**Kick-off: Category 6 keystone jack**

Network installers who fit out offices and homes need an unshielded Cat6 RJ45 keystone jack of the 90-degree punch-down kind. It ends a four-pair cable behind a wall plate, surface box or blank patch panel. We plan 2,000,000 a year. It is a cheap product, sold by the hundred, so cost matters greatly.

**Must fit**
- Panel opening 14.7 x 19.3 mm, sheet 1.5 to 2 mm. Mounted and removed from behind without tools; release force under 30 N.
- RJ45 plug to IEC 60603-7: cavity 11.9 x 6.8 mm, tab notch 6.3 and 4.06 mm wide, catch 2.4 mm behind the face, with 6 mm behind it for the plug's body and 8.3 mm for its nose; eight contacts at 1.02 mm.
- Solid wire, 22 to 26 AWG (0.64 to 0.40 mm), insulation 1.0 to 1.3 mm; cable up to 7 mm. Installers carry 110 tools (blows up to 150 N), termination holders and 2.5 mm cable ties.

**Targets**
- Near-end crosstalk loss 54 dB at 100 MHz and 46 dB at 250 MHz; far-end 43.1 dB at 100 MHz.
- At least 0.98 N on every plug blade; plug goes in under 20 N; 750 matings; a latched plug holds 50 N.
- 1.5 A a contact up to 60 °C, 0.5 A at 80 °C; 57 V; 1,000 V test, with 0.36 mm between neighbouring contacts.
- With the wiring finished and covered: at most 21 wide, 26 high and 35 mm deep. Under 10 g.
- Pull on the cable must not reach the wire joints. Wires stay down and are kept from dust.
- The colours of both common wiring schemes can be read while wiring.
- Indoors, -40 to 80 °C; structural plastics to flame class V-0.

**Who makes it**
We are a connector maker with a toolroom, presses, plating lines, a moulding hall, wire processing, automatic assembly and a test laboratory. Suppliers offer die castings, turned parts, circuit boards, overmoulding, wire springs, printed film and packaging.

**Design reasoning**

**Eight wires, eight blades, and what lies between**

The plug wants eight contacts at 1.02 mm. The 110 tool wants wires several millimetres apart. So the jack is two connectors with a circuit between them, and the circuit decides whether it is Category 6.

I settle the wire end first. A fork 3 mm wide needs a pitch of about 3.9 mm. Eight in one row take 31 mm, and with 11.6 mm of nose and flange in front that makes 43 mm against a limit of 35. Two rows of four, with the cable between them, take 16.5 mm. The block's body is then 15.8 mm wide and the jack 18.8 mm.

The cheapest circuit is a lead frame, with each line one stamping from plug to wire. But the plug's split pair, 3-6, couples strongly to 4-5, and this must be cancelled with added capacitance. I estimate single values up to 2 pF. Between strips 0.37 mm apart in air, 2 pF needs 2 x 0.37 / 0.00885 = 84 mm², which the jack has no room for. On a board with 0.1 mm laminate it needs 2 x 0.1 / 0.038 = 5 mm². So there is a board of FR4, 0.8 mm thick, without components. Two layers would be cheaper, but I expect about 7.7 pF in all. Across 0.8 mm that is 160 mm² of plates on a 360 mm² board already full of holes and tracks; across 0.1 mm it is 20 mm². I take four layers. Loops in the tracks, which aren't in the model yet, are to cancel the inductive share.

**Springs in a very small nose**

Above the plug the nose has room for a spring that runs forward under the board, turns back round a bow and slopes 26° down into the cavity. It is phosphor bronze strip, 0.4 mm thick, bent to an inner radius of 0.8 mm. A comb in the cavity's rear wall spaces the tips and holds them lifted by 2.4°, so that they start preloaded.

The bow works hardest. I estimate 1.7 N from the highest blade, about 6 mm from the bow's crown. With a bow 0.6 mm wide the section modulus is 0.016 mm³, and 1.7 x 6 / 0.016 = 638 MPa. At the beam's own width of 0.5 mm the same force would give 765 MPa. So the bow is widened, and the strip is extra-hard C5210, which yields above 650 MPa. The width stops at 0.6 because neighbours are then 1.02 - 0.6 = 0.42 mm apart; at 0.65 they would be 0.37 apart, with only 0.01 mm for tolerances.

The solder tails are staggered in two rows 2 mm apart. In one row, 0.8 mm holes would leave 0.22 mm between them, with no room for pads. The springs are therefore of two lengths and come as two combs from a progressive die, plated with nickel and a gold flash, with 1.27 µm of gold only on the contact stripe. A carrier of glass-filled PBT, which bears solder heat, spaces their legs. Its grooves are as wide as the legs, 0.5 mm, and both have tolerances that can only tighten the fit, so the grooves grip; flared mouths lead the legs in. Its ribs are staked over them, and two pegs are pressed into the board.

**Punching down**

Each fork is stamped from the same bronze, 0.4 mm thick, and tinned. Its slot is 0.32 mm wide, under the thinnest copper, and 8 mm long. The wire sits about 4.9 mm from the slot's end. A tine 1.34 mm wide there reaches yield at about 16 N: 16 x 4.9 / 0.12 = 653 MPa. A 0.64 mm wire spreads each tine by 0.16 mm, of which I expect 0.13 to spring back. The 0.40 mm wire spreads it by 0.04 mm and still gets about 5 N.

The forks stand in a terminal block of flame-retardant PC, with slits 0.95 mm wide between towers. I keep the block apart from the housing because forks and springs must be soldered to the board before anything closes round them, and because the towers leave their mould at right angles to the plug cavity. The blow passes from forks and block through the board into two ribs under the housing's top plate, and so into the holder. Anvils on the housing's rails, level with the slits' floors, let the tool's knife trim the wires.

The jacket lies on a bed 7.6 mm wide and is tied to a rear ledge through two eyes, using the installer's own tie. Two nylon caps, each over four wires, click onto the towers. Their ribs stop 1.3 mm above the slits' floors, so the thickest insulation fits beneath. One cap bridges both rows, but its cheeks clear a 7 mm cable.

**Holding on to the panel**

A zinc housing would be strong, but nearly six times as heavy as a plastic one, and would use up most or all of the 10 g. I mould it in flame-retardant PC-ABS, with the panel latch in one piece. A fixed lug hooks one edge of the opening and the latch snaps behind the other.

The ridge stands 1.1 mm above the panel's edge, so the latch must bend that far. Rooted at the flange, it would be 3.7 mm long, and a 1.1 mm arm would strain by 1.5 x 1.1 x 1.1 / 3.7² = 13%. I root it on the top plate instead, 8.6 mm behind the ridge. That gives 2.5% with a rigid foot; the foot is 1.2 mm thick and bends too, which I estimate brings it to about 1.5%. Two pads stop the latch after about 1.5 mm. The lug hooks 1.6 mm deep, more than the latch lets the jack rise.

The insert slides in from the rear. Screws would add parts and time, so two pawls in the top plate drop into recesses in the board's edges. Each hangs from a bar that twists once as the board passes. Tongues on the block snap in ahead of two ties that join rails and flanks. The pawls seat the board; after 0.2 mm of movement the tongues take a pull.

**Making and assembling**

At this volume all four plastic pieces are injection moulded. The housing's mould opens along the plug's way, with slides for latch side, lug, bay and flanks; the room behind the plug's catch is open to the rear for a core. The block's cap grooves run out at its rear, so one slide forms them. Wiring colours go on two polyester labels, cut on a steel-rule die. Boards and labels are bought.

Assembly:
1. Mesh the two spring combs, press the carrier on from the rear, stake it and cut off the strips.
2. Press eight forks into the block.
3. Press the carrier into the board, set the block on it and solder all sixteen tails.
4. Slide this insert into the housing.
5. Stick on the labels, test all lines and pack with two loose caps.

**Check against the brief**

- *Panel:* the fit is met, with a nose 14.6 mm wide at the panel and a latch that stays bent by about 0.1 mm in the 19.3 mm height; the latch's strain as it snaps in is to be tested. The gap is 2.2 mm, so 1.5 mm sheet has 0.7 mm of end play; I accept that.
- *Release under 30 N:* to be tested; I estimate 8 N at the ridge, but a thumb behind the panel presses nearer the root and may need two to three times that, so up to 25 N. This is why the latch is only 8 mm wide: at 11.6 mm it would take up to 25 x 11.6 / 8 = 36 N. The price is a weaker hold on the panel. On the pads the latch's root sees about 50 MPa, which is close to its limit, so whether it springs back fully is to be tested too.
- *Plug interface:* met; 11.9 x 6.8 mm at the cavity's narrowest, the notch 6.3 and 4.06 mm wide, the catch 2.4 mm behind the face, with 6.2 mm behind it for the plug's body and 9.2 mm for its nose. A six-position telephone plug overbends contacts 1 and 8 and must not be used.
- *Crosstalk:* missed by my estimate, and to be tested. I expect 55 dB at 100 MHz and 46 at 250 between 3-6 and 4-5, and 48 dB far-end. Pair 1-2 to 4-5 looks about 1 dB short at 250 MHz, so the plates need trimming on an analyser. Their sizes have to be worked out there; the model's board has no tracks or plates.
- *Contact force:* missed at the worst, and to be tested; I estimate 0.99 N on the lowest blade, only 0.01 N above the need. At the highest, the bow's curve raises the 638 MPa to about 720 on its inner face, above the strip's 650, so a slight set is possible, and it would use up that margin. The springs need a stronger, stiffer and dearer strip, such as copper-beryllium C17200, aged after bending to yield above 1,000 MPa. With it I estimate 1.17 N on the lowest blade and 850 MPa at the highest. Its bending, ageing and price have to be worked out; the model has phosphor bronze.
- *Insertion under 20 N, 750 matings:* to be tested; I estimate 7 N of drag from the springs.
- *Plug held at 50 N:* met. All on one shoulder, 50 / (1.5 x 2.4) = 14 MPa in shear. Bending adds 50 x 0.56 / (1.5 x 2.4² / 6) = 19 MPa; the two make about 31, against the 50 or so at which PC-ABS yields.
- *Clearance 0.36 mm:* met; the bows are 1.02 - 0.6 = 0.42 mm apart, which leaves 0.06 mm for the tolerances of strip and pitch. This is why the carrier's grooves grip the legs: with 0.025 mm of play a side, two neighbours shifted together would use up 0.05 of it, and skewed ones more, and a hot bar pressing from above can't be trusted to centre them.
- *Current, 57 V and 1,000 V test:* to be tested. A long spring has about 13 mΩ and loses 30 mW at 1.5 A.
- *Wires and cable:* slot and bed fit the whole range; grip on the wires to be tested.
- *150 N blow:* to be tested, in a holder. On a bare bench the jack lands on its latch, so a leaflet, still to be written, must call for the holder.
- *Size:* met; 18.8 wide, 23.5 high with caps, 31.8 mm deep.
- *Mass:* met, about 8 g.
- *Cable pull:* to be tested; the tie takes it, if the installer fits one. Without it the pull reaches the forks, so the leaflet must ask for the tie too.
- *Wires covered:* the caps' ribs hold them down; dust is to be tested, as the caps have windows and notches and nothing is sealed.
- *Colours:* missed so far; both flanks carry a label, but the print for the two schemes is still to be drawn, and the model's labels are blank. Which colour stands at which slit has to be worked out with the board's tracks.
- *V-0:* all four mouldings are of V-0 grades; that they hold this rating at the thinnest walls is to be confirmed.
- *-40 to 80 °C:* to be tested, above all the caps' click, which stiffens in dry nylon.
- *Cost:* not costed; the price of a jack, with its four-layer board and the dearer strip, has to be worked out before release.

design.py (build123d, millimetres) builds the pieces and their assembly, and ends with product, the parts list, where each made piece names the folder of its shop programs. Its other words: bodies: what moves as one, the first standing still; joins: how the copies of a body hold; flexible: thin and springy; order: each copy with the way it comes from, and how far; show: about six seconds of the product at work; set: formed after fitting; beside: lies by the product; limbs: a latch, tab or flap that bends as part of its piece; yearly: how many are made in a year; spec: the ratings, loads, sizes and flows of such a product; tools: tool points with their payload.

FILE: design.py
"""Cat6 punch-down keystone jack, unshielded, with its two caps lying beside it."""
from math import cos, radians, sin, tan

from build123d import *

# The jack's sizes count from the middle of the lower edge of its face: y to the rear, z toward the panel latch.

DRAFT, SHUT_OFF, PLAY = 0.6, 4, 0.1
SLOPE = tan(radians(DRAFT))

# Housing: nose, flange and flanks
NOSE_W, NOSE_H, NOSE_R = 14.5, 16, 0.4  # keystone face; the drafted nose has this width at half its length
WIDTH, LENGTH = 18.8, 28
STOP_Y, POST_Y, FLANGE_Y = 10.1, 10.6, 11.6  # panel stops, front and rear of the flange
FLANGE_Z, STOP_Z, RIM_Z = -0.5, 1.2, 14.7
RAIL_Z, TROUGH_Z, FLANK_Z = 4.4, 6.7, 8
BAY_X, FLANK_X, FRAME_Y, TIE_L = 8, 9, 27, 2  # a tie joins the end of each rail to its flank
FIELD_W, FIELD_H, FIELD_Z, FIELD_DEPTH = 11, 2.6, 13.6, 0.15
LABEL_L, LABEL_H, LABEL_T, LABEL_R = 15, 6.3, 0.1, 0.5  # wiring labels, without their print

# Panel latch and fixed lug, for a keystone opening of 14.7 x 19.3 in a panel up to 2 thick
LATCH_W, LATCH_T, LATCH_Z, LATCH_TIP, TIP_R = 8, 1.1, 18.2, 5, 0.15
RIDGE_Y, RIDGE_Z, ROOT_Y, ROOT_T, ROOT_FLARE = 7.9, 20.3, 16.5, 1.2, 1
LATCH_SWING = 9  # degrees that take the ridge 0.4 below the panel's edge
LUG_W, LUG_H = 9.6, 1.7  # it hooks deeper than the latch lets the jack rise
PAD_X, PAD_Z = (2.3, 3.2), 16.75  # the latch lands on two pads before a thumb or a bench can overbend it

# RJ45 jack, IEC 60603-7
PORT_W, PORT_H, PORT_Z, PORT_DEPTH = 11.9, 6.8, 4.1, 8.6
KEY_W, KEY_Z, TAB_W, TAB_Z, CATCH_Y = 6.3, 2.5, 4.06, 1, 2.4
PITCH = 1.02
PIN_X = [(pin - 3.5) * PITCH for pin in range(8)]
KEY_TOP, COMB_T, COMB_SLOT = 7.2, 1, 0.62  # rear wall: window for the plug's nose, and comb
GABLE_Z = (9.8, 10.05)  # the comb's teeth are pointed, and lead the springs in
FACE_T, SLOT_W, SHELF_Z = 1.3, 12.2, 11.8  # board slot
WINDOW_W, WINDOW_Y, WINDOW_Z = 10, 1.6, 10  # spring window
SEAT_Z, ROOF_Z, SEAT_X, SEAT_Y = 14.65, 15.2, (4.3, 4.8), 12.8  # two ribs back the board between its solder tails
CORING, CORING_AT = 2, (5.2, 2)

# Two pawls in the top plate lock the board; each twists the bar that it hangs from.
# Wires are punched down in a termination holder, which bears on the top plate beside the latch.
PAWL_X, PAWL_Y, PAWL_TOP, PAWL_GAP = (5.3, 7.8), 22.3, 18, 0.5
BAR_X, BAR_T, FOOT_W, FOOT_TOP = 4, 1, 1.5, 19.7
SOLE_X, TOOTH_W, TOOTH_L, TOOTH_H = (6.2, 7.6), 0.8, 1.6, 0.65
TOOTH_RAKE = 0.35  # the tooth's face follows its swing about the bar, so that it drops past the board's edge

# Board
BOARD_Z, BOARD_T, BOARD_Y = 13.7, 0.8, (1.8, 27.8)
NOSE_X, BOARD_X, SHOULDER_Y, RECESS_X = 5.9, 7.8, SEAT_Y + 2 * PLAY, 6.55
SPRING_HOLE, IDC_HOLE, PEG_HOLE = 0.8, 1, 1.2
PEGS = [(-4.7, 10), (4.7, 8.5)]

# Spring contacts and their carrier
SPRING_W, SPRING_T, SPRING_R = 0.5, 0.4, 0.8
# A plug presses the board up against the roof of its slot and back against the pawls; the beams are formed for that seat.
BOW_Y, BOW_Z, KNEE_Y, BEAM_L, BEAM_ANGLE = 3, 12.1, 1.3, 4.9, 26  # the beam meets a plug's blade at 15 to 22 degrees
BOW_W, BOW_TAPER = 0.6, (0.2, 1.9)  # wider where it bends most, as far as the clearance between contacts of IEC 60603-7 allows
PRELOAD, BEAM_SWING = 2.4, 8  # degrees that the comb, and then the highest blade of a plug, lift the beam
TAIL_Y, TAIL_Z = (8.6, 10.6), 14.8  # odd and even contacts
TAILS = [(x, TAIL_Y[k % 2]) for k, x in enumerate(PIN_X)]
LEG_Z = BOW_Z + SPRING_R
COMB_Z = BOW_Z - 2 * SPRING_R - SPRING_T + SPRING_R * cos(radians(BEAM_ANGLE)) - BEAM_L * sin(radians(BEAM_ANGLE))
CARRIER_Y, CARRIER_Z, GROOVE_W, STAKE_L, STAKE_T, PEG_D, PEG_H = (6.4, 11.1), 12, SPRING_W, 1.3, 0.3, 1.3, BOARD_T
GROOVE_MOUTH, GROOVE_LEAD = 0.62, 0.3  # the grooves grip the springs' legs, and their mouths lead them in

# Terminal block, for a 110 punch-down blade
ROW_X, ROW_Y, TIP_Z = (3.8, 7.9), (11.7, 28.2), -2
SLIT_Y, SLIT_PITCH, SLIT_W, SLIT_Z, SLIT_FLARE = 14.2, 3.9, 0.95, 3.6, 0.5
SLITS = [SLIT_Y + k * SLIT_PITCH for k in range(4)]
ANVIL_X, ANVIL_W = 8.7, 1.1  # on the housing's rails, level with each slit's floor: the blade's knife trims the wire here
BED_Z, LEDGE_X, LEDGE_Z, LEDGE_END = 8.7, 7.2, 11, 31.8  # a cable of up to 7 lies on the bed and the rear ledge
EYE_X, EYE_L = (2, 3.4), 2.7  # two eyes in the ledge take a 2.5 cable tie, which holds the jacket
BLOCK_WALL, CORING_W = 1.2, 6.8
TONGUE_X, TONGUE_Y, TONGUE_T, TONGUE_RAMP = 8.7, (12, FRAME_Y - TIE_L - 2 * PLAY), 1.05, 1.6
POCKET = {BOARD_Z: (2, 1.8), -0.2: (0.55, 1.5)}  # a fork's pocket at its mouth and at its floor
GUIDE = {BOARD_Z: (0.7, 3.2), -0.2: (0.45, 2.9)}  # the close slot across it that guides the fork's edges
BEAD_Z, BEAD_GRIP, BEAD_RAMP, GROOVE_DEPTH = 1.6, 0.15, 30, 0.25  # the caps' beads click into a groove
TOWER_X = ROW_X[0] + (BED_Z - BEAD_Z) * SLOPE

# Insulation displacement contacts for 22 to 26 AWG: each tine springs back from 0.13 at the wire, with 16 N
IDC_X, IDC_W, IDC_T, IDC_L, IDC_TAIL = 5.5, 3, 0.4, 13.7, 0.6
FORK_SLOT, FORK_L, FORK_TIP, FUNNEL_W, FUNNEL_L = 0.32, 8, 2.3, 1.3, 1.1
BARB_W, BARB_Y = 3.26, (1, 2.2)
IDC_EDGE = [(IDC_TAIL / 2, 0), (IDC_W / 2, 0), (IDC_W / 2, BARB_Y[0] - 0.1), (BARB_W / 2, BARB_Y[0]), (IDC_W / 2, BARB_Y[1]),
            (IDC_W / 2, IDC_L - FORK_L), (FORK_TIP / 2, IDC_L)]
IDC_AT = [(side * IDC_X, y) for side in (-1, 1) for y in SLITS]

# Caps: each spans both rows and two slits. They are held a little small, so that the pair fits side by side
CAP_L, CAP_W, CAP_H, CAP_BASE, CAP_WALL = 18.2, 2 * (SLIT_PITCH - PLAY), 7.3, 1.2, 1.1
RIB_T, RIB_H, FORK_GAP = 0.9, 5.5, 0.9
SADDLE_H, SADDLE_LOW, CHEEK_W, CHEEK_T = 2.6, 1.9, 6, 1
BEAD_L, CORE_W = 2, 0.6  # each bead stands over a window in the cap's back
NOTCH_W, NOTCH_DEPTH, NOTCH_ANGLE, NOTCH_R = 1.8, 1.8, 76, 0.4
CAPS_AT = [(28, 5.5), (28, 23)]


def across(y):
    """Sketch plane (x, z) at y; it extrudes toward the face."""
    return Plane.XZ.offset(-y)


def span(u0, u1, v0, v1, mode=Mode.ADD):
    """A rectangle between limits."""
    with Locations(((u0 + u1) / 2, (v0 + v1) / 2)):
        Rectangle(u1 - u0, v1 - v0, mode=mode)


def mirrored(points):
    """The other half of a symmetric outline."""
    return [(-u, v) for u, v in reversed(points)]


def make_latch():
    top, heel, fall = LATCH_Z + LATCH_T, ROOT_Y + ROOT_T, (ROOT_Y - LATCH_TIP) * SLOPE
    with BuildPart() as latch:
        with BuildSketch(Plane.YZ) as side:
            Polygon((LATCH_TIP, LATCH_Z), (ROOT_Y, LATCH_Z - fall), (ROOT_Y, NOSE_H + ROOT_FLARE), (ROOT_Y - ROOT_FLARE / 2, NOSE_H),
                    (heel + ROOT_FLARE, NOSE_H), (heel, NOSE_H + ROOT_FLARE), (heel, top - fall),
                    (RIDGE_Y, top), (RIDGE_Y, RIDGE_Z), (RIDGE_Y - 0.4, RIDGE_Z), align=None)
            for corner, radius in (((heel, top), 1), ((heel, NOSE_H + ROOT_FLARE), 1.5), ((ROOT_Y, LATCH_Z), 0.5), ((LATCH_TIP, LATCH_Z), TIP_R)):
                fillet(side.vertices().sort_by_distance(corner)[0], radius)
        extrude(amount=LATCH_W, both=True)
        with BuildSketch(Plane.XY.offset(NOSE_H)):
            span(-LATCH_W / 2, LATCH_W / 2, 0, LENGTH)
        extrude(amount=NOSE_H, taper=DRAFT, mode=Mode.INTERSECT)
    return latch.part


def make_pawls():
    """Each hangs by a narrow stem from a bar at the rear, and has a sole and a tooth underneath."""
    inner, outer = ((sum(PAWL_X) + side * FOOT_W) / 2 for side in (-1, 1))
    with BuildPart() as pawls:
        with BuildSketch(across(LENGTH)) as stem:
            span(inner, outer, ROOF_Z, FOOT_TOP)
            fillet(stem.vertices().group_by(Axis.Y)[-1], 0.3)
        extrude(amount=LENGTH - PAWL_Y)
        with BuildSketch(across(PAWL_Y)):
            span(*PAWL_X, ROOF_Z, PAWL_TOP)
            span(*SOLE_X, SEAT_Z, ROOF_Z)
        extrude(amount=PAWL_Y - FRAME_Y + PAWL_GAP)
        with BuildSketch(across(LENGTH)) as bar:
            span(BAR_X, WIDTH / 2, NOSE_H - 0.5, PAWL_TOP)
            fillet(bar.vertices().group_by(Axis.Y)[-1], 0.3)
            for x in ((PAWL_X[0] - PAWL_GAP, inner), (outer, PAWL_X[1] + PAWL_GAP)):
                span(*x, ROOF_Z, PAWL_TOP - BAR_T, Mode.SUBTRACT)
            fillet(bar.vertices().filter_by_position(Axis.Y, PAWL_TOP - BAR_T, PAWL_TOP - BAR_T), 0.3)
        extrude(amount=LENGTH - FRAME_Y)
        with BuildSketch(Plane.YZ.offset(SOLE_X[1])):
            with Locations((PAWL_Y, SEAT_Z)):
                Polygon((0, 0), (TOOTH_RAKE, -TOOTH_H), (TOOTH_RAKE + TOOTH_L / 4, -TOOTH_H), (TOOTH_L, 0), align=None)
        extrude(amount=-TOOTH_W)
        mirror(about=Plane.YZ)
    return pawls.part


def make_port():
    """Room for the plug, and the stepped notch for its tab."""
    ease = PORT_DEPTH * SLOPE
    with BuildPart() as port:
        with BuildSketch(across(0)):
            span(-PORT_W / 2 - ease, PORT_W / 2 + ease, PORT_Z - ease, PORT_Z + PORT_H + ease)
        extrude(amount=-PORT_DEPTH, taper=DRAFT)
        with BuildSketch(across(0)):
            span(-KEY_W / 2, KEY_W / 2, KEY_Z, PORT_Z)
            span(-TAB_W / 2, TAB_W / 2, TAB_Z, KEY_Z)
        extrude(amount=-CATCH_Y)
    return port.part


def make_window():
    """Room for the springs over the comb."""
    with BuildPart() as window:
        with BuildSketch(across(FLANGE_Y)):
            span(-WINDOW_W / 2, WINDOW_W / 2, WINDOW_Z, BOARD_Z)
        extrude(amount=FLANGE_Y - WINDOW_Y, taper=SHUT_OFF)
    return window.part


def make_bay():
    """Room for the terminal block between the flanks."""
    mouth = BAY_X + (SEAT_Z - FLANGE_Z) * SLOPE
    with BuildPart() as bay:
        with BuildSketch(across(LENGTH)):
            Polygon((-mouth, FLANGE_Z), (mouth, FLANGE_Z), (BAY_X, SEAT_Z), (-BAY_X, SEAT_Z), align=None)
        extrude(amount=LENGTH - FLANGE_Y)
    return bay.part


def make_housing():
    grow = 2 * FLANGE_Y * SLOPE
    with BuildPart() as housing:
        # Flange with its panel stops, rails, ties, flanks and top plate
        with BuildSketch(Plane.YZ) as side:
            Polygon((STOP_Y, FLANGE_Z), (FLANGE_Y, FLANGE_Z), (FLANGE_Y, RAIL_Z), (FRAME_Y, RAIL_Z), (FRAME_Y, TROUGH_Z), (FLANGE_Y, TROUGH_Z),
                    (FLANGE_Y, FLANK_Z), (LENGTH, FLANK_Z), (LENGTH, NOSE_H + LENGTH * SLOPE), (STOP_Y, NOSE_H + STOP_Y * SLOPE),
                    (STOP_Y, RIM_Z), (POST_Y, RIM_Z), (POST_Y, STOP_Z + 0.4), (STOP_Y, STOP_Z), align=None)
            fillet(side.vertices().filter_by_position(Axis.X, FLANGE_Y, FLANGE_Y).sort_by(Axis.Y)[1:], 0.3)
        extrude(amount=WIDTH / 2, both=True)
        fillet(housing.faces().sort_by(Axis.Z)[-1].edges().sort_by(SortBy.LENGTH)[:2], 0.6)
        fillet(housing.edges().filter_by(Axis.Y).filter_by_position(Axis.Z, TROUGH_Z, TROUGH_Z), 0.4)
        fillet(housing.edges().filter_by(Axis.Z).filter_by_position(Axis.Y, POST_Y, POST_Y), 0.3)
        with BuildSketch(across(FRAME_Y)):
            span(-FLANK_X, FLANK_X, TROUGH_Z, FLANK_Z)
        extrude(amount=TIE_L)
        with BuildSketch(Plane.XY.offset(SLIT_Z)):
            with Locations(*[(0, y) for y in SLITS]):
                Rectangle(2 * ANVIL_X, ANVIL_W)
        extrude(amount=RAIL_Z - SLIT_Z)
        add(make_bay(), mode=Mode.SUBTRACT)
        for x, y, z in (((FLANK_X, WIDTH), (FLANGE_Y, FRAME_Y), (FLANK_Z, RIM_Z)),  # label recess
                        ((SEAT_X[1], BAY_X), (SEAT_Y, LENGTH), (SEAT_Z, ROOF_Z)),  # way for the IDC tails
                        ((PAWL_X[0] - PAWL_GAP, PAWL_X[1] + PAWL_GAP), (PAWL_Y - PAWL_GAP, LENGTH), (ROOF_Z, PAWL_TOP))):  # slot round the pawl
            with BuildSketch(Plane.XY.offset(z[0])):
                span(*x, *y)
                mirror(about=Plane.YZ)
            extrude(amount=z[1] - z[0], mode=Mode.SUBTRACT)
        add(make_pawls())
        with BuildSketch(across(SEAT_Y)):  # stops for the board
            span(RECESS_X + PLAY, BAY_X + PLAY, BOARD_Z + 2 * PLAY, SEAT_Z)
            mirror(about=Plane.YZ)
        extrude(amount=SEAT_Y - FLANGE_Y)

        # Nose, panel latch with its pads, and fixed lug
        with BuildSketch(across(FLANGE_Y)):
            with Locations((0, NOSE_H / 2)):
                RectangleRounded(NOSE_W + grow / 2, NOSE_H + grow, NOSE_R)
        extrude(amount=FLANGE_Y, taper=DRAFT)
        fillet(housing.faces().sort_by(Axis.Y)[0].edges(), 0.2)
        add(make_latch())
        with BuildSketch(across(ROOT_Y)):
            span(*PAD_X, NOSE_H - 0.5, PAD_Z)
            mirror(about=Plane.YZ)
        extrude(amount=ROOT_Y - RIDGE_Y, taper=DRAFT)
        with BuildSketch(Plane.YZ):
            Polygon((LATCH_TIP, 0), (RIDGE_Y - 0.5, -LUG_H), (RIDGE_Y, -LUG_H), (RIDGE_Y, 0), align=None)
        extrude(amount=LUG_W / 2, both=True)

        # From the face: plug cavity and marking field
        add(make_port(), mode=Mode.SUBTRACT)
        with BuildSketch(across(0)):
            with Locations((0, FIELD_Z)):
                Rectangle(FIELD_W, FIELD_H)
        extrude(amount=-FIELD_DEPTH, mode=Mode.SUBTRACT)

        # From the rear
        add(make_window(), mode=Mode.SUBTRACT)
        for width, z, y in ((KEY_W + 2 * PLAY, (TAB_Z - PLAY, KEY_TOP), (CATCH_Y, FLANGE_Y)),  # room behind the plug's catch
                            (SLOT_W, (SHELF_Z, SEAT_Z), (FACE_T, FLANGE_Y)),  # board slot
                            (PORT_W, (PORT_Z, BOARD_Z), (PORT_DEPTH + COMB_T, FLANGE_Y)),  # room behind the comb
                            (2 * SEAT_X[0], (BOARD_Z, ROOF_Z + PLAY), (TAIL_Y[0] - 1, LENGTH))):  # way for the springs' tails
            with BuildSketch(across(y[1])):
                span(-width / 2, width / 2, *z)
            extrude(amount=y[1] - y[0], taper=DRAFT, mode=Mode.SUBTRACT)
        with BuildSketch(across(FLANGE_Y)):
            with Locations(CORING_AT):
                RectangleRounded(CORING, CORING, 0.4)
            mirror(about=Plane.YZ)
        extrude(amount=FLANGE_Y - FACE_T, taper=DRAFT, mode=Mode.SUBTRACT)
        with BuildSketch(across(PORT_DEPTH + COMB_T)):
            side = [(COMB_SLOT / 2, COMB_Z), (COMB_SLOT / 2, GABLE_Z[0]), (PITCH / 2, GABLE_Z[1]), (PITCH / 2, SHELF_Z)]
            with Locations(*[(x, 0) for x in PIN_X]):
                Polygon(*side, *mirrored(side), align=None)
        extrude(amount=COMB_T, mode=Mode.SUBTRACT)
    return housing.part


def make_pockets():
    """From the board's side: coring over the cable's bed, and a cross-shaped pocket for each fork."""
    with BuildPart() as pockets:
        with BuildSketch(Plane.XY.offset(BOARD_Z)):
            with Locations((0, sum(ROW_Y) / 2)):
                RectangleRounded(CORING_W, ROW_Y[1] - ROW_Y[0] - 2 * BLOCK_WALL, 0.6)
        extrude(amount=BED_Z + BLOCK_WALL - BOARD_Z, taper=DRAFT)
        for place in IDC_AT:
            for sections in (POCKET, GUIDE):
                for z, size in sections.items():
                    with BuildSketch(Plane.XY.offset(z)), Locations(place):
                        Rectangle(*size)
                loft(ruled=True)
    return pockets.part


def make_grooves(end):
    """Room for the caps' beads along both rows, from the block's front to y = end."""
    back, floor, ramp = ROW_X[0] - CHEEK_T, TOWER_X + GROOVE_DEPTH, 1 / tan(radians(BEAD_RAMP))
    lip = [(x, BEAD_Z - PLAY / 2 + (x - TOWER_X - BEAD_GRIP) * ramp) for x in (ROW_X[0], floor)]
    with BuildPart() as grooves:
        with BuildSketch(across(end)):
            Polygon((back, lip[0][1]), *lip, (floor, BEAD_Z + 0.5), (ROW_X[0], BEAD_Z + 1), (back, BEAD_Z + 1), align=None)
            mirror(about=Plane.YZ)
        extrude(amount=end - ROW_Y[0])
    return grooves.part


def make_terminal_block():
    (inner, outer), (front, rear), waist = ROW_X, ROW_Y, TROUGH_Z + PLAY
    with BuildPart() as block:
        # Body, widest at its waist
        with BuildSketch(Plane.XY.offset(waist)) as plan:
            span(-outer, outer, front, rear)
        extrude(amount=TIP_Z - waist, taper=DRAFT)
        extrude(plan.sketch, amount=BED_Z - waist)
        extrude(block.faces().sort_by(Axis.Z)[-1], amount=BOARD_Z - BED_Z, taper=DRAFT)

        # The cable's channel leaves two rows, which the slits part into towers; a wall in front keeps wires off the springs
        mouth = inner + (BED_Z - TIP_Z) * SLOPE
        with BuildSketch(across(rear)) as channel:
            Polygon((-mouth, TIP_Z), (mouth, TIP_Z), (inner, BED_Z), (-inner, BED_Z), align=None)
            fillet(channel.vertices().group_by(Axis.Y)[-1], 0.6)
        extrude(amount=rear - front, mode=Mode.SUBTRACT)
        chamfer(block.edges().group_by(Axis.Z)[0], 0.4)
        with BuildSketch(Plane.XY.offset(waist)) as wall:
            span(-IDC_X, IDC_X, front, front + BLOCK_WALL)
        extrude(amount=RAIL_Z - waist, taper=DRAFT)
        extrude(wall.sketch, amount=BED_Z - waist)
        add(make_grooves(rear), mode=Mode.SUBTRACT)
        mouth = SLIT_W / 2 + (SLIT_Z - TIP_Z) * SLOPE
        with BuildSketch(Plane.YZ):
            with Locations(*[(y, 0) for y in SLITS]):
                Polygon((-mouth - SLIT_FLARE, TIP_Z), (mouth + SLIT_FLARE, TIP_Z), (mouth, TIP_Z + SLIT_FLARE), (SLIT_W / 2, SLIT_Z),
                        (-SLIT_W / 2, SLIT_Z), (-mouth, TIP_Z + SLIT_FLARE), align=None)
        extrude(amount=outer, both=True, mode=Mode.SUBTRACT)

        # Rear ledge, and tongues that spread the housing's flanks, ride on its rails and snap in ahead of the ties
        with BuildSketch(Plane.XY.offset(BED_Z)):
            span(-LEDGE_X, LEDGE_X, rear - BLOCK_WALL, LEDGE_END)
        extrude(amount=LEDGE_Z - BED_Z, taper=DRAFT)
        with BuildSketch(Plane.XY.offset(LEDGE_Z)) as eyes:
            span(*EYE_X, rear, rear + EYE_L)
            fillet(eyes.vertices(), 0.3)
            mirror(about=Plane.YZ)
        extrude(amount=BED_Z - LEDGE_Z, taper=DRAFT, mode=Mode.SUBTRACT)
        with BuildSketch(Plane.XY.offset(waist)):
            start, end = TONGUE_Y
            Polygon((outer, start), (TONGUE_X, start + TONGUE_RAMP), (TONGUE_X, end), (outer, end), align=None)
            mirror(about=Plane.YZ)
        extrude(amount=TONGUE_T)
        add(make_pockets(), mode=Mode.SUBTRACT)
    return block.part

def board_outline():
    """Narrow in the nose; its shoulders meet the housing's stops, and the pawls' teeth drop into a recess in each edge."""
    with BuildSketch() as outline:
        span(0, NOSE_X, *BOARD_Y)
        span(0, BOARD_X, SHOULDER_Y, BOARD_Y[1])
        span(RECESS_X, BOARD_X, PAWL_Y - PLAY, PAWL_Y + TOOTH_L + 2 * PLAY, Mode.SUBTRACT)
        fillet(outline.vertices().filter_by_position(Axis.X, NOSE_X, RECESS_X), 0.5)
        mirror(about=Plane.YZ)
    return outline.sketch


def make_board():
    with BuildPart() as board:
        with BuildSketch():
            add(board_outline())
            for d, places in ((SPRING_HOLE, TAILS), (IDC_HOLE, IDC_AT), (PEG_HOLE, PEGS)):
                with Locations(*places):
                    Circle(d / 2, mode=Mode.SUBTRACT)
        extrude(amount=BOARD_T)
    return board.part

def make_carrier(staked=True):
    """Its grooves grip and space the springs' legs, over which its ribs are staked with a hot bar; two pegs are pressed into the board."""
    height, floor, (front, rear) = BOARD_Z - CARRIER_Z, LEG_Z - CARRIER_Z, CARRIER_Y
    legs, reach = floor + SPRING_T, PIN_X[-1] + PITCH - GROOVE_W / 2
    with BuildPart() as carrier:
        with BuildSketch():
            span(-NOSE_X, NOSE_X, front, rear)
        extrude(amount=height, taper=DRAFT)
        with BuildSketch(Plane.XY.offset(legs)) as strip:
            span(-reach, reach, front + legs * SLOPE, front + STAKE_L)
        extrude(amount=height, mode=Mode.SUBTRACT)
        bar = extrude(strip.sketch, amount=STAKE_T if staked else STAKE_T * PITCH / (PITCH - GROOVE_W), mode=Mode.PRIVATE)
        if not staked:
            add(bar)
        with BuildSketch(Plane.XY.offset(floor)):
            for x in PIN_X:
                span(x - GROOVE_W / 2, x + GROOVE_W / 2, front, rear)
            with Locations(*[(x, front) for x in PIN_X]):
                Polygon((-GROOVE_MOUTH / 2, 0), (GROOVE_MOUTH / 2, 0), (GROOVE_W / 2, GROOVE_LEAD), (-GROOVE_W / 2, GROOVE_LEAD), align=None)
        extrude(amount=height, mode=Mode.SUBTRACT)
        if staked:
            add(bar)
        with BuildSketch(Plane.XY.offset(height)):
            with Locations(*PEGS):
                Circle(PEG_D / 2)
        extrude(amount=PEG_H)
        chamfer(carrier.edges().group_by(Axis.Z)[-1], 0.2)
    return carrier.part


def make_spring(tail_y):
    """Solder tail, leg, bow, knee and sloping beam; the origin is the middle of the bow."""
    r, leg = SPRING_R + SPRING_T / 2, tail_y - BOW_Y
    with BuildPart() as spring:
        with BuildLine(Plane.YZ) as path:
            Line((leg, TAIL_Z - BOW_Z), (leg, 2 * r))
            CenterArc((leg - r, 2 * r), r, 0, -90)
            Line((leg - r, r), (0, r))
            CenterArc((0, 0), r, 90, 180)
            Line((0, -r), (KNEE_Y, -r))
            knee = CenterArc((KNEE_Y, -2 * r), r, 90, -BEAM_ANGLE)
            PolarLine(knee @ 1, BEAM_L, -BEAM_ANGLE)
        with BuildSketch(Plane.XY.offset(TAIL_Z - BOW_Z)):
            with Locations((0, leg)):
                Rectangle(BOW_W, SPRING_T)
        sweep(path=path.wire())
        with BuildSketch():
            wide, narrow = BOW_W / 2, SPRING_W / 2
            Polygon((wide, BOW_TAPER[0]), (wide, LENGTH), (narrow, LENGTH), (narrow, BOW_TAPER[1]), align=None)
            mirror(about=Plane.YZ)
        extrude(amount=BEAM_L, both=True, mode=Mode.SUBTRACT)
    return spring.part


def make_idc():
    """Lies flat, the fork toward +y; the origin is between the shoulders that bear on the board. Its barbs bite into the block."""
    throat, end = IDC_L - FUNNEL_L, BOARD_Z - TAIL_Z
    side = [(IDC_TAIL / 4, end), (IDC_TAIL / 2, end + IDC_TAIL / 4), *IDC_EDGE, (FUNNEL_W / 2, IDC_L), (FORK_SLOT / 2, throat)]
    with BuildPart() as idc:
        with BuildSketch():
            Polygon(*side, *mirrored(side), align=None)
            with Locations((0, IDC_L)):
                SlotOverall(2 * FORK_L, FORK_SLOT, rotation=90, mode=Mode.SUBTRACT)
        extrude(amount=IDC_T)
    return idc.part


def make_bead_cores():
    """The windows in a cap's back, up to its beads."""
    crest, back = CAP_BASE + BEAD_Z - TIP_Z, ROW_X[0] - PLAY / 2
    root = crest - (TOWER_X + BEAD_GRIP - back) / tan(radians(BEAD_RAMP))
    with BuildPart() as cores:
        with BuildSketch(Plane.XZ):
            Polygon((back - root * SLOPE, 0), (back + CORE_W + crest * tan(radians(SHUT_OFF)), 0), (back + CORE_W, crest),
                    (TOWER_X + BEAD_GRIP, crest), (back, root), align=None)
        extrude(amount=BEAD_L, both=True)
        with BuildSketch(Plane.YZ):
            Trapezoid(BEAD_L + 2 * crest * tan(radians(SHUT_OFF)), crest, 90 - SHUT_OFF, align=(Align.CENTER, Align.MIN))
        extrude(amount=CAP_L, mode=Mode.INTERSECT)
        mirror(about=Plane.YZ)
    return cores.part


def make_cap():
    wall, cheek, wires = CAP_L / 2 - CAP_WALL, ROW_X[0] - CHEEK_T, (-SLIT_PITCH / 2, SLIT_PITCH / 2)
    with BuildPart() as cap:
        # Channel with a saddle for the cable
        with BuildSketch():
            RectangleRounded(CAP_L, CAP_W, 0.3)
        extrude(amount=CAP_H, taper=DRAFT)
        fillet(cap.faces().sort_by(Axis.Z)[0].edges(), 0.2)
        with BuildSketch(Plane.XZ) as hollow:
            with BuildLine():
                Polyline((cheek, SADDLE_H), (ROW_X[0], SADDLE_H), (ROW_X[0], CAP_BASE), (wall, CAP_BASE),
                         (wall + 0.06, CAP_H - 1.2), (wall + 0.5, CAP_H), (0, CAP_H), (0, SADDLE_LOW))
                TangentArc((0, SADDLE_LOW), (cheek, SADDLE_H), tangent=(1, 0))
            make_face()
            fillet(hollow.vertices().sort_by_distance((wall, CAP_BASE))[0], 0.3)
            mirror(about=Plane.YZ)
        extrude(amount=CAP_W, both=True, mode=Mode.SUBTRACT)

        # Cheeks with a bead, and ribs that hold the wires down on both sides of each fork
        with BuildPart():
            with BuildSketch(Plane.XY.offset(CAP_BASE)):
                span(cheek, ROW_X[0], -CHEEK_W / 2, CHEEK_W / 2)
                for y in wires:
                    span(ROW_X[0], IDC_X - FORK_GAP / 2, y - RIB_T / 2, y + RIB_T / 2)
                    span(IDC_X + FORK_GAP / 2, wall + CAP_WALL / 2, y - RIB_T / 2, y + RIB_T / 2)
            extrude(amount=RIB_H - CAP_BASE, taper=DRAFT)
            with BuildSketch(Plane.XZ):
                tip, crest = TOWER_X + BEAD_GRIP, CAP_BASE + BEAD_Z - TIP_Z
                Polygon((ROW_X[0] - PLAY, SADDLE_H), (tip, crest), (tip, crest + PLAY), (ROW_X[0] - PLAY, RIB_H), align=None)
            extrude(amount=BEAD_L / 2, both=True)
            mirror(about=Plane.YZ)
        add(make_bead_cores(), mode=Mode.SUBTRACT)

        # Notches for the wire ends
        with BuildSketch(Plane.YZ) as notches:
            with Locations(*[(y, CAP_H - NOTCH_DEPTH / 2) for y in wires]):
                Trapezoid(NOTCH_W, NOTCH_DEPTH, NOTCH_ANGLE, rotation=180)
            fillet(notches.vertices().group_by(Axis.Y)[0], NOTCH_R)
        extrude(amount=CAP_L, both=True, mode=Mode.SUBTRACT)
    return cap.part


def make_label():
    with BuildPart() as label:
        with BuildSketch():
            RectangleRounded(LABEL_L, LABEL_H, LABEL_R)
        extrude(amount=LABEL_T)
    return label.part


if __name__ == "__main__":
    jack = Pos(0, 0, -TIP_Z)
    short_spring, long_spring = map(make_spring, TAIL_Y)
    idc, cap, label = make_idc(), make_cap(), make_label()
    flanks = [Plane((s * FLANK_X, (FLANGE_Y + FRAME_Y) / 2, (FLANK_Z + RIM_Z) / 2), (0, s, 0), (s, 0, 0)).location for s in (1, -1)]
    assembly = Compound(children=[
        jack * make_housing(),  # Housing-1
        jack * make_terminal_block(),  # Terminal block-1
        jack * Pos(0, 0, BOARD_Z) * make_board(),  # Board-1
        jack * Pos(0, 0, CARRIER_Z) * make_carrier(),  # Contact carrier-1
        *[jack * Pos(x, BOW_Y, BOW_Z) * short_spring for x in PIN_X[0::2]],  # Short spring contact
        *[jack * Pos(x, BOW_Y, BOW_Z) * long_spring for x in PIN_X[1::2]],  # Long spring contact
        *[jack * Plane((x + IDC_T / 2, y, BOARD_Z), (0, 1, 0), (-1, 0, 0)).location * idc for x, y in IDC_AT],  # IDC contact
        *[jack * flank * label for flank in flanks],  # Label
        *[Pos(x, y, 0) * cap for x, y in CAPS_AT],  # Cap
    ])

SPRINGS = [f"{kind} spring contact-{n}" for n in range(1, 5) for kind in ("Short", "Long")]
IDCS = [f"IDC contact-{n}" for n in range(1, 9)]
BEAMS = [f"contact {pin}" for pin in range(1, 9)]
product = {
    "name": "Cat6 punch-down keystone jack",
    "yearly": 2000000,
    "pieces": {
        "Housing": {"folder": "housing", "material": "PC-ABS V0", "finish": "#e4e1dc plastic"},
        "Terminal block": {"folder": "terminal_block", "material": "PC V0", "finish": "#dcdcd8 plastic"},
        "Board": {"folder": "board", "material": "FR4", "finish": "red"},
        "Contact carrier": {"folder": "contact_carrier", "material": "PBT-GF30 V0", "finish": "#e4e1dc plastic", "set": True},
        # All contacts are of fine-grain C5210 strip, extra hard, which yields above 650 MPa and bends at twice its thickness either way
        "Short spring contact": {"folder": "short_spring", "material": "phosphor bronze", "finish": "gold", "flexible": True},
        "Long spring contact": {"folder": "long_spring", "material": "phosphor bronze", "finish": "gold", "flexible": True},
        "IDC contact": {"folder": "idc_contact", "material": "phosphor bronze", "finish": "tin"},
        "Label": {"folder": "label", "material": "PET", "finish": "white plastic"},
        "Cap": {"folder": "cap", "material": "PA6 V0", "finish": "#e8e6e6 plastic"},
    },
    "bodies": {"jack": ["Housing-1"]},
    # The block's tongues snap in ahead of the ties, and the pawls into the board; both flex only once. The labels are self-adhesive.
    "joins": [["Terminal block-1", "Housing-1", "snap"], ["Board-1", "Housing-1", "snap"],
              ["Label-1", "Housing-1", "glue"], ["Label-2", "Housing-1", "glue"],
              ["Contact carrier-1", "Board-1", "press"], *[["Contact carrier-1", spring, "stake"] for spring in SPRINGS],
              *[[idc, "Terminal block-1", "press"] for idc in IDCS], *[[contact, "Board-1", "solder"] for contact in SPRINGS + IDCS]],
    "limbs": [{"name": "latch", "of": "Housing-1", "box": [[-WIDTH / 2, 0, PAD_Z], [WIDTH / 2, PAWL_Y - 1, RIDGE_Z + 1]],
               "at": [0, ROOT_Y + ROOT_T / 2, PAD_Z - TIP_Z], "axis": [1, 0, 0], "range": [0, LATCH_SWING]},
              *[{"name": beam, "of": spring, "box": [[-1, -2, -5], [1, KNEE_Y + BEAM_L + 1, SPRING_R - PLAY]],
                 "at": [x, BOW_Y - SPRING_R, BOW_Z + SPRING_R - PLAY - TIP_Z], "axis": [1, 0, 0], "range": [0, BEAM_SWING]}
                for beam, spring, x in zip(BEAMS, SPRINGS, PIN_X)]],
    # Carrier and block hold their contacts while all tails are soldered. The caps are packed loose: the installer clicks them over the wired towers.
    "order": [
        {"group": "spring unit", "steps": [{"put": SPRINGS[0::2]}, {"put": SPRINGS[1::2], "from": [0, 0, 1], "travel": 8},
                                           {"put": ["Contact carrier-1"], "from": [0, 1, 0], "travel": 8}]},
        {"group": "fork unit", "steps": [{"put": ["Terminal block-1"]}, {"put": IDCS, "from": [0, 0, 1], "travel": 16}]},
        {"group": "insert", "steps": [{"put": ["Board-1"]}, {"put": ["@spring unit"], "from": [0, 0, -1], "travel": 6},
                                      {"put": ["@fork unit"], "from": [0, 0, -1], "travel": 8}]},
        {"put": ["Housing-1"]},
        {"put": ["@insert"], "from": [0, 1, 0], "travel": 30},
        {"put": ["Label-1"], "from": [1, 0, 0], "travel": 5},
        {"put": ["Label-2"], "from": [-1, 0, 0], "travel": 5},
        {"put": ["Cap-1", "Cap-2"], "from": [0, 0, 1], "travel": 25},
    ],
    "beside": ["Cap-1", "Cap-2"],
    "show": [{"move": {"latch": LATCH_SWING}, "seconds": 1.2}, {"move": {"latch": 0}, "seconds": 0.4},
             {"move": dict.fromkeys(BEAMS, BEAM_SWING), "seconds": 1.2}, {"move": dict.fromkeys(BEAMS, 0), "seconds": 1},
             {"move": {"latch": LATCH_SWING}, "seconds": 1.2}, {"move": {"latch": 0}, "seconds": 1}],
    "spec": {"mates": [["Housing-1", "RJ45 jack"], ["Housing-1", "keystone jack"]],
             "swap": {"pull": [0, 1, 0], "grip": "Housing-1", "release": "latch", "tools": False},  # it is first tipped off its lug
             "amps": dict.fromkeys(SPRINGS[:2] + IDCS[:1], 1.5), "volts": 57, "celsius": [-40, 80], "grams": 8,
             "loads": [{"on": "Housing-1", "newtons": 50, "way": [0, -1, 0],  # a latched plug pulls on both shoulders; all is put on one
                        "at": [(KEY_W + TAB_W) / 4, CATCH_Y, (KEY_Z + TAB_Z) / 2 - TIP_Z]}]},
}
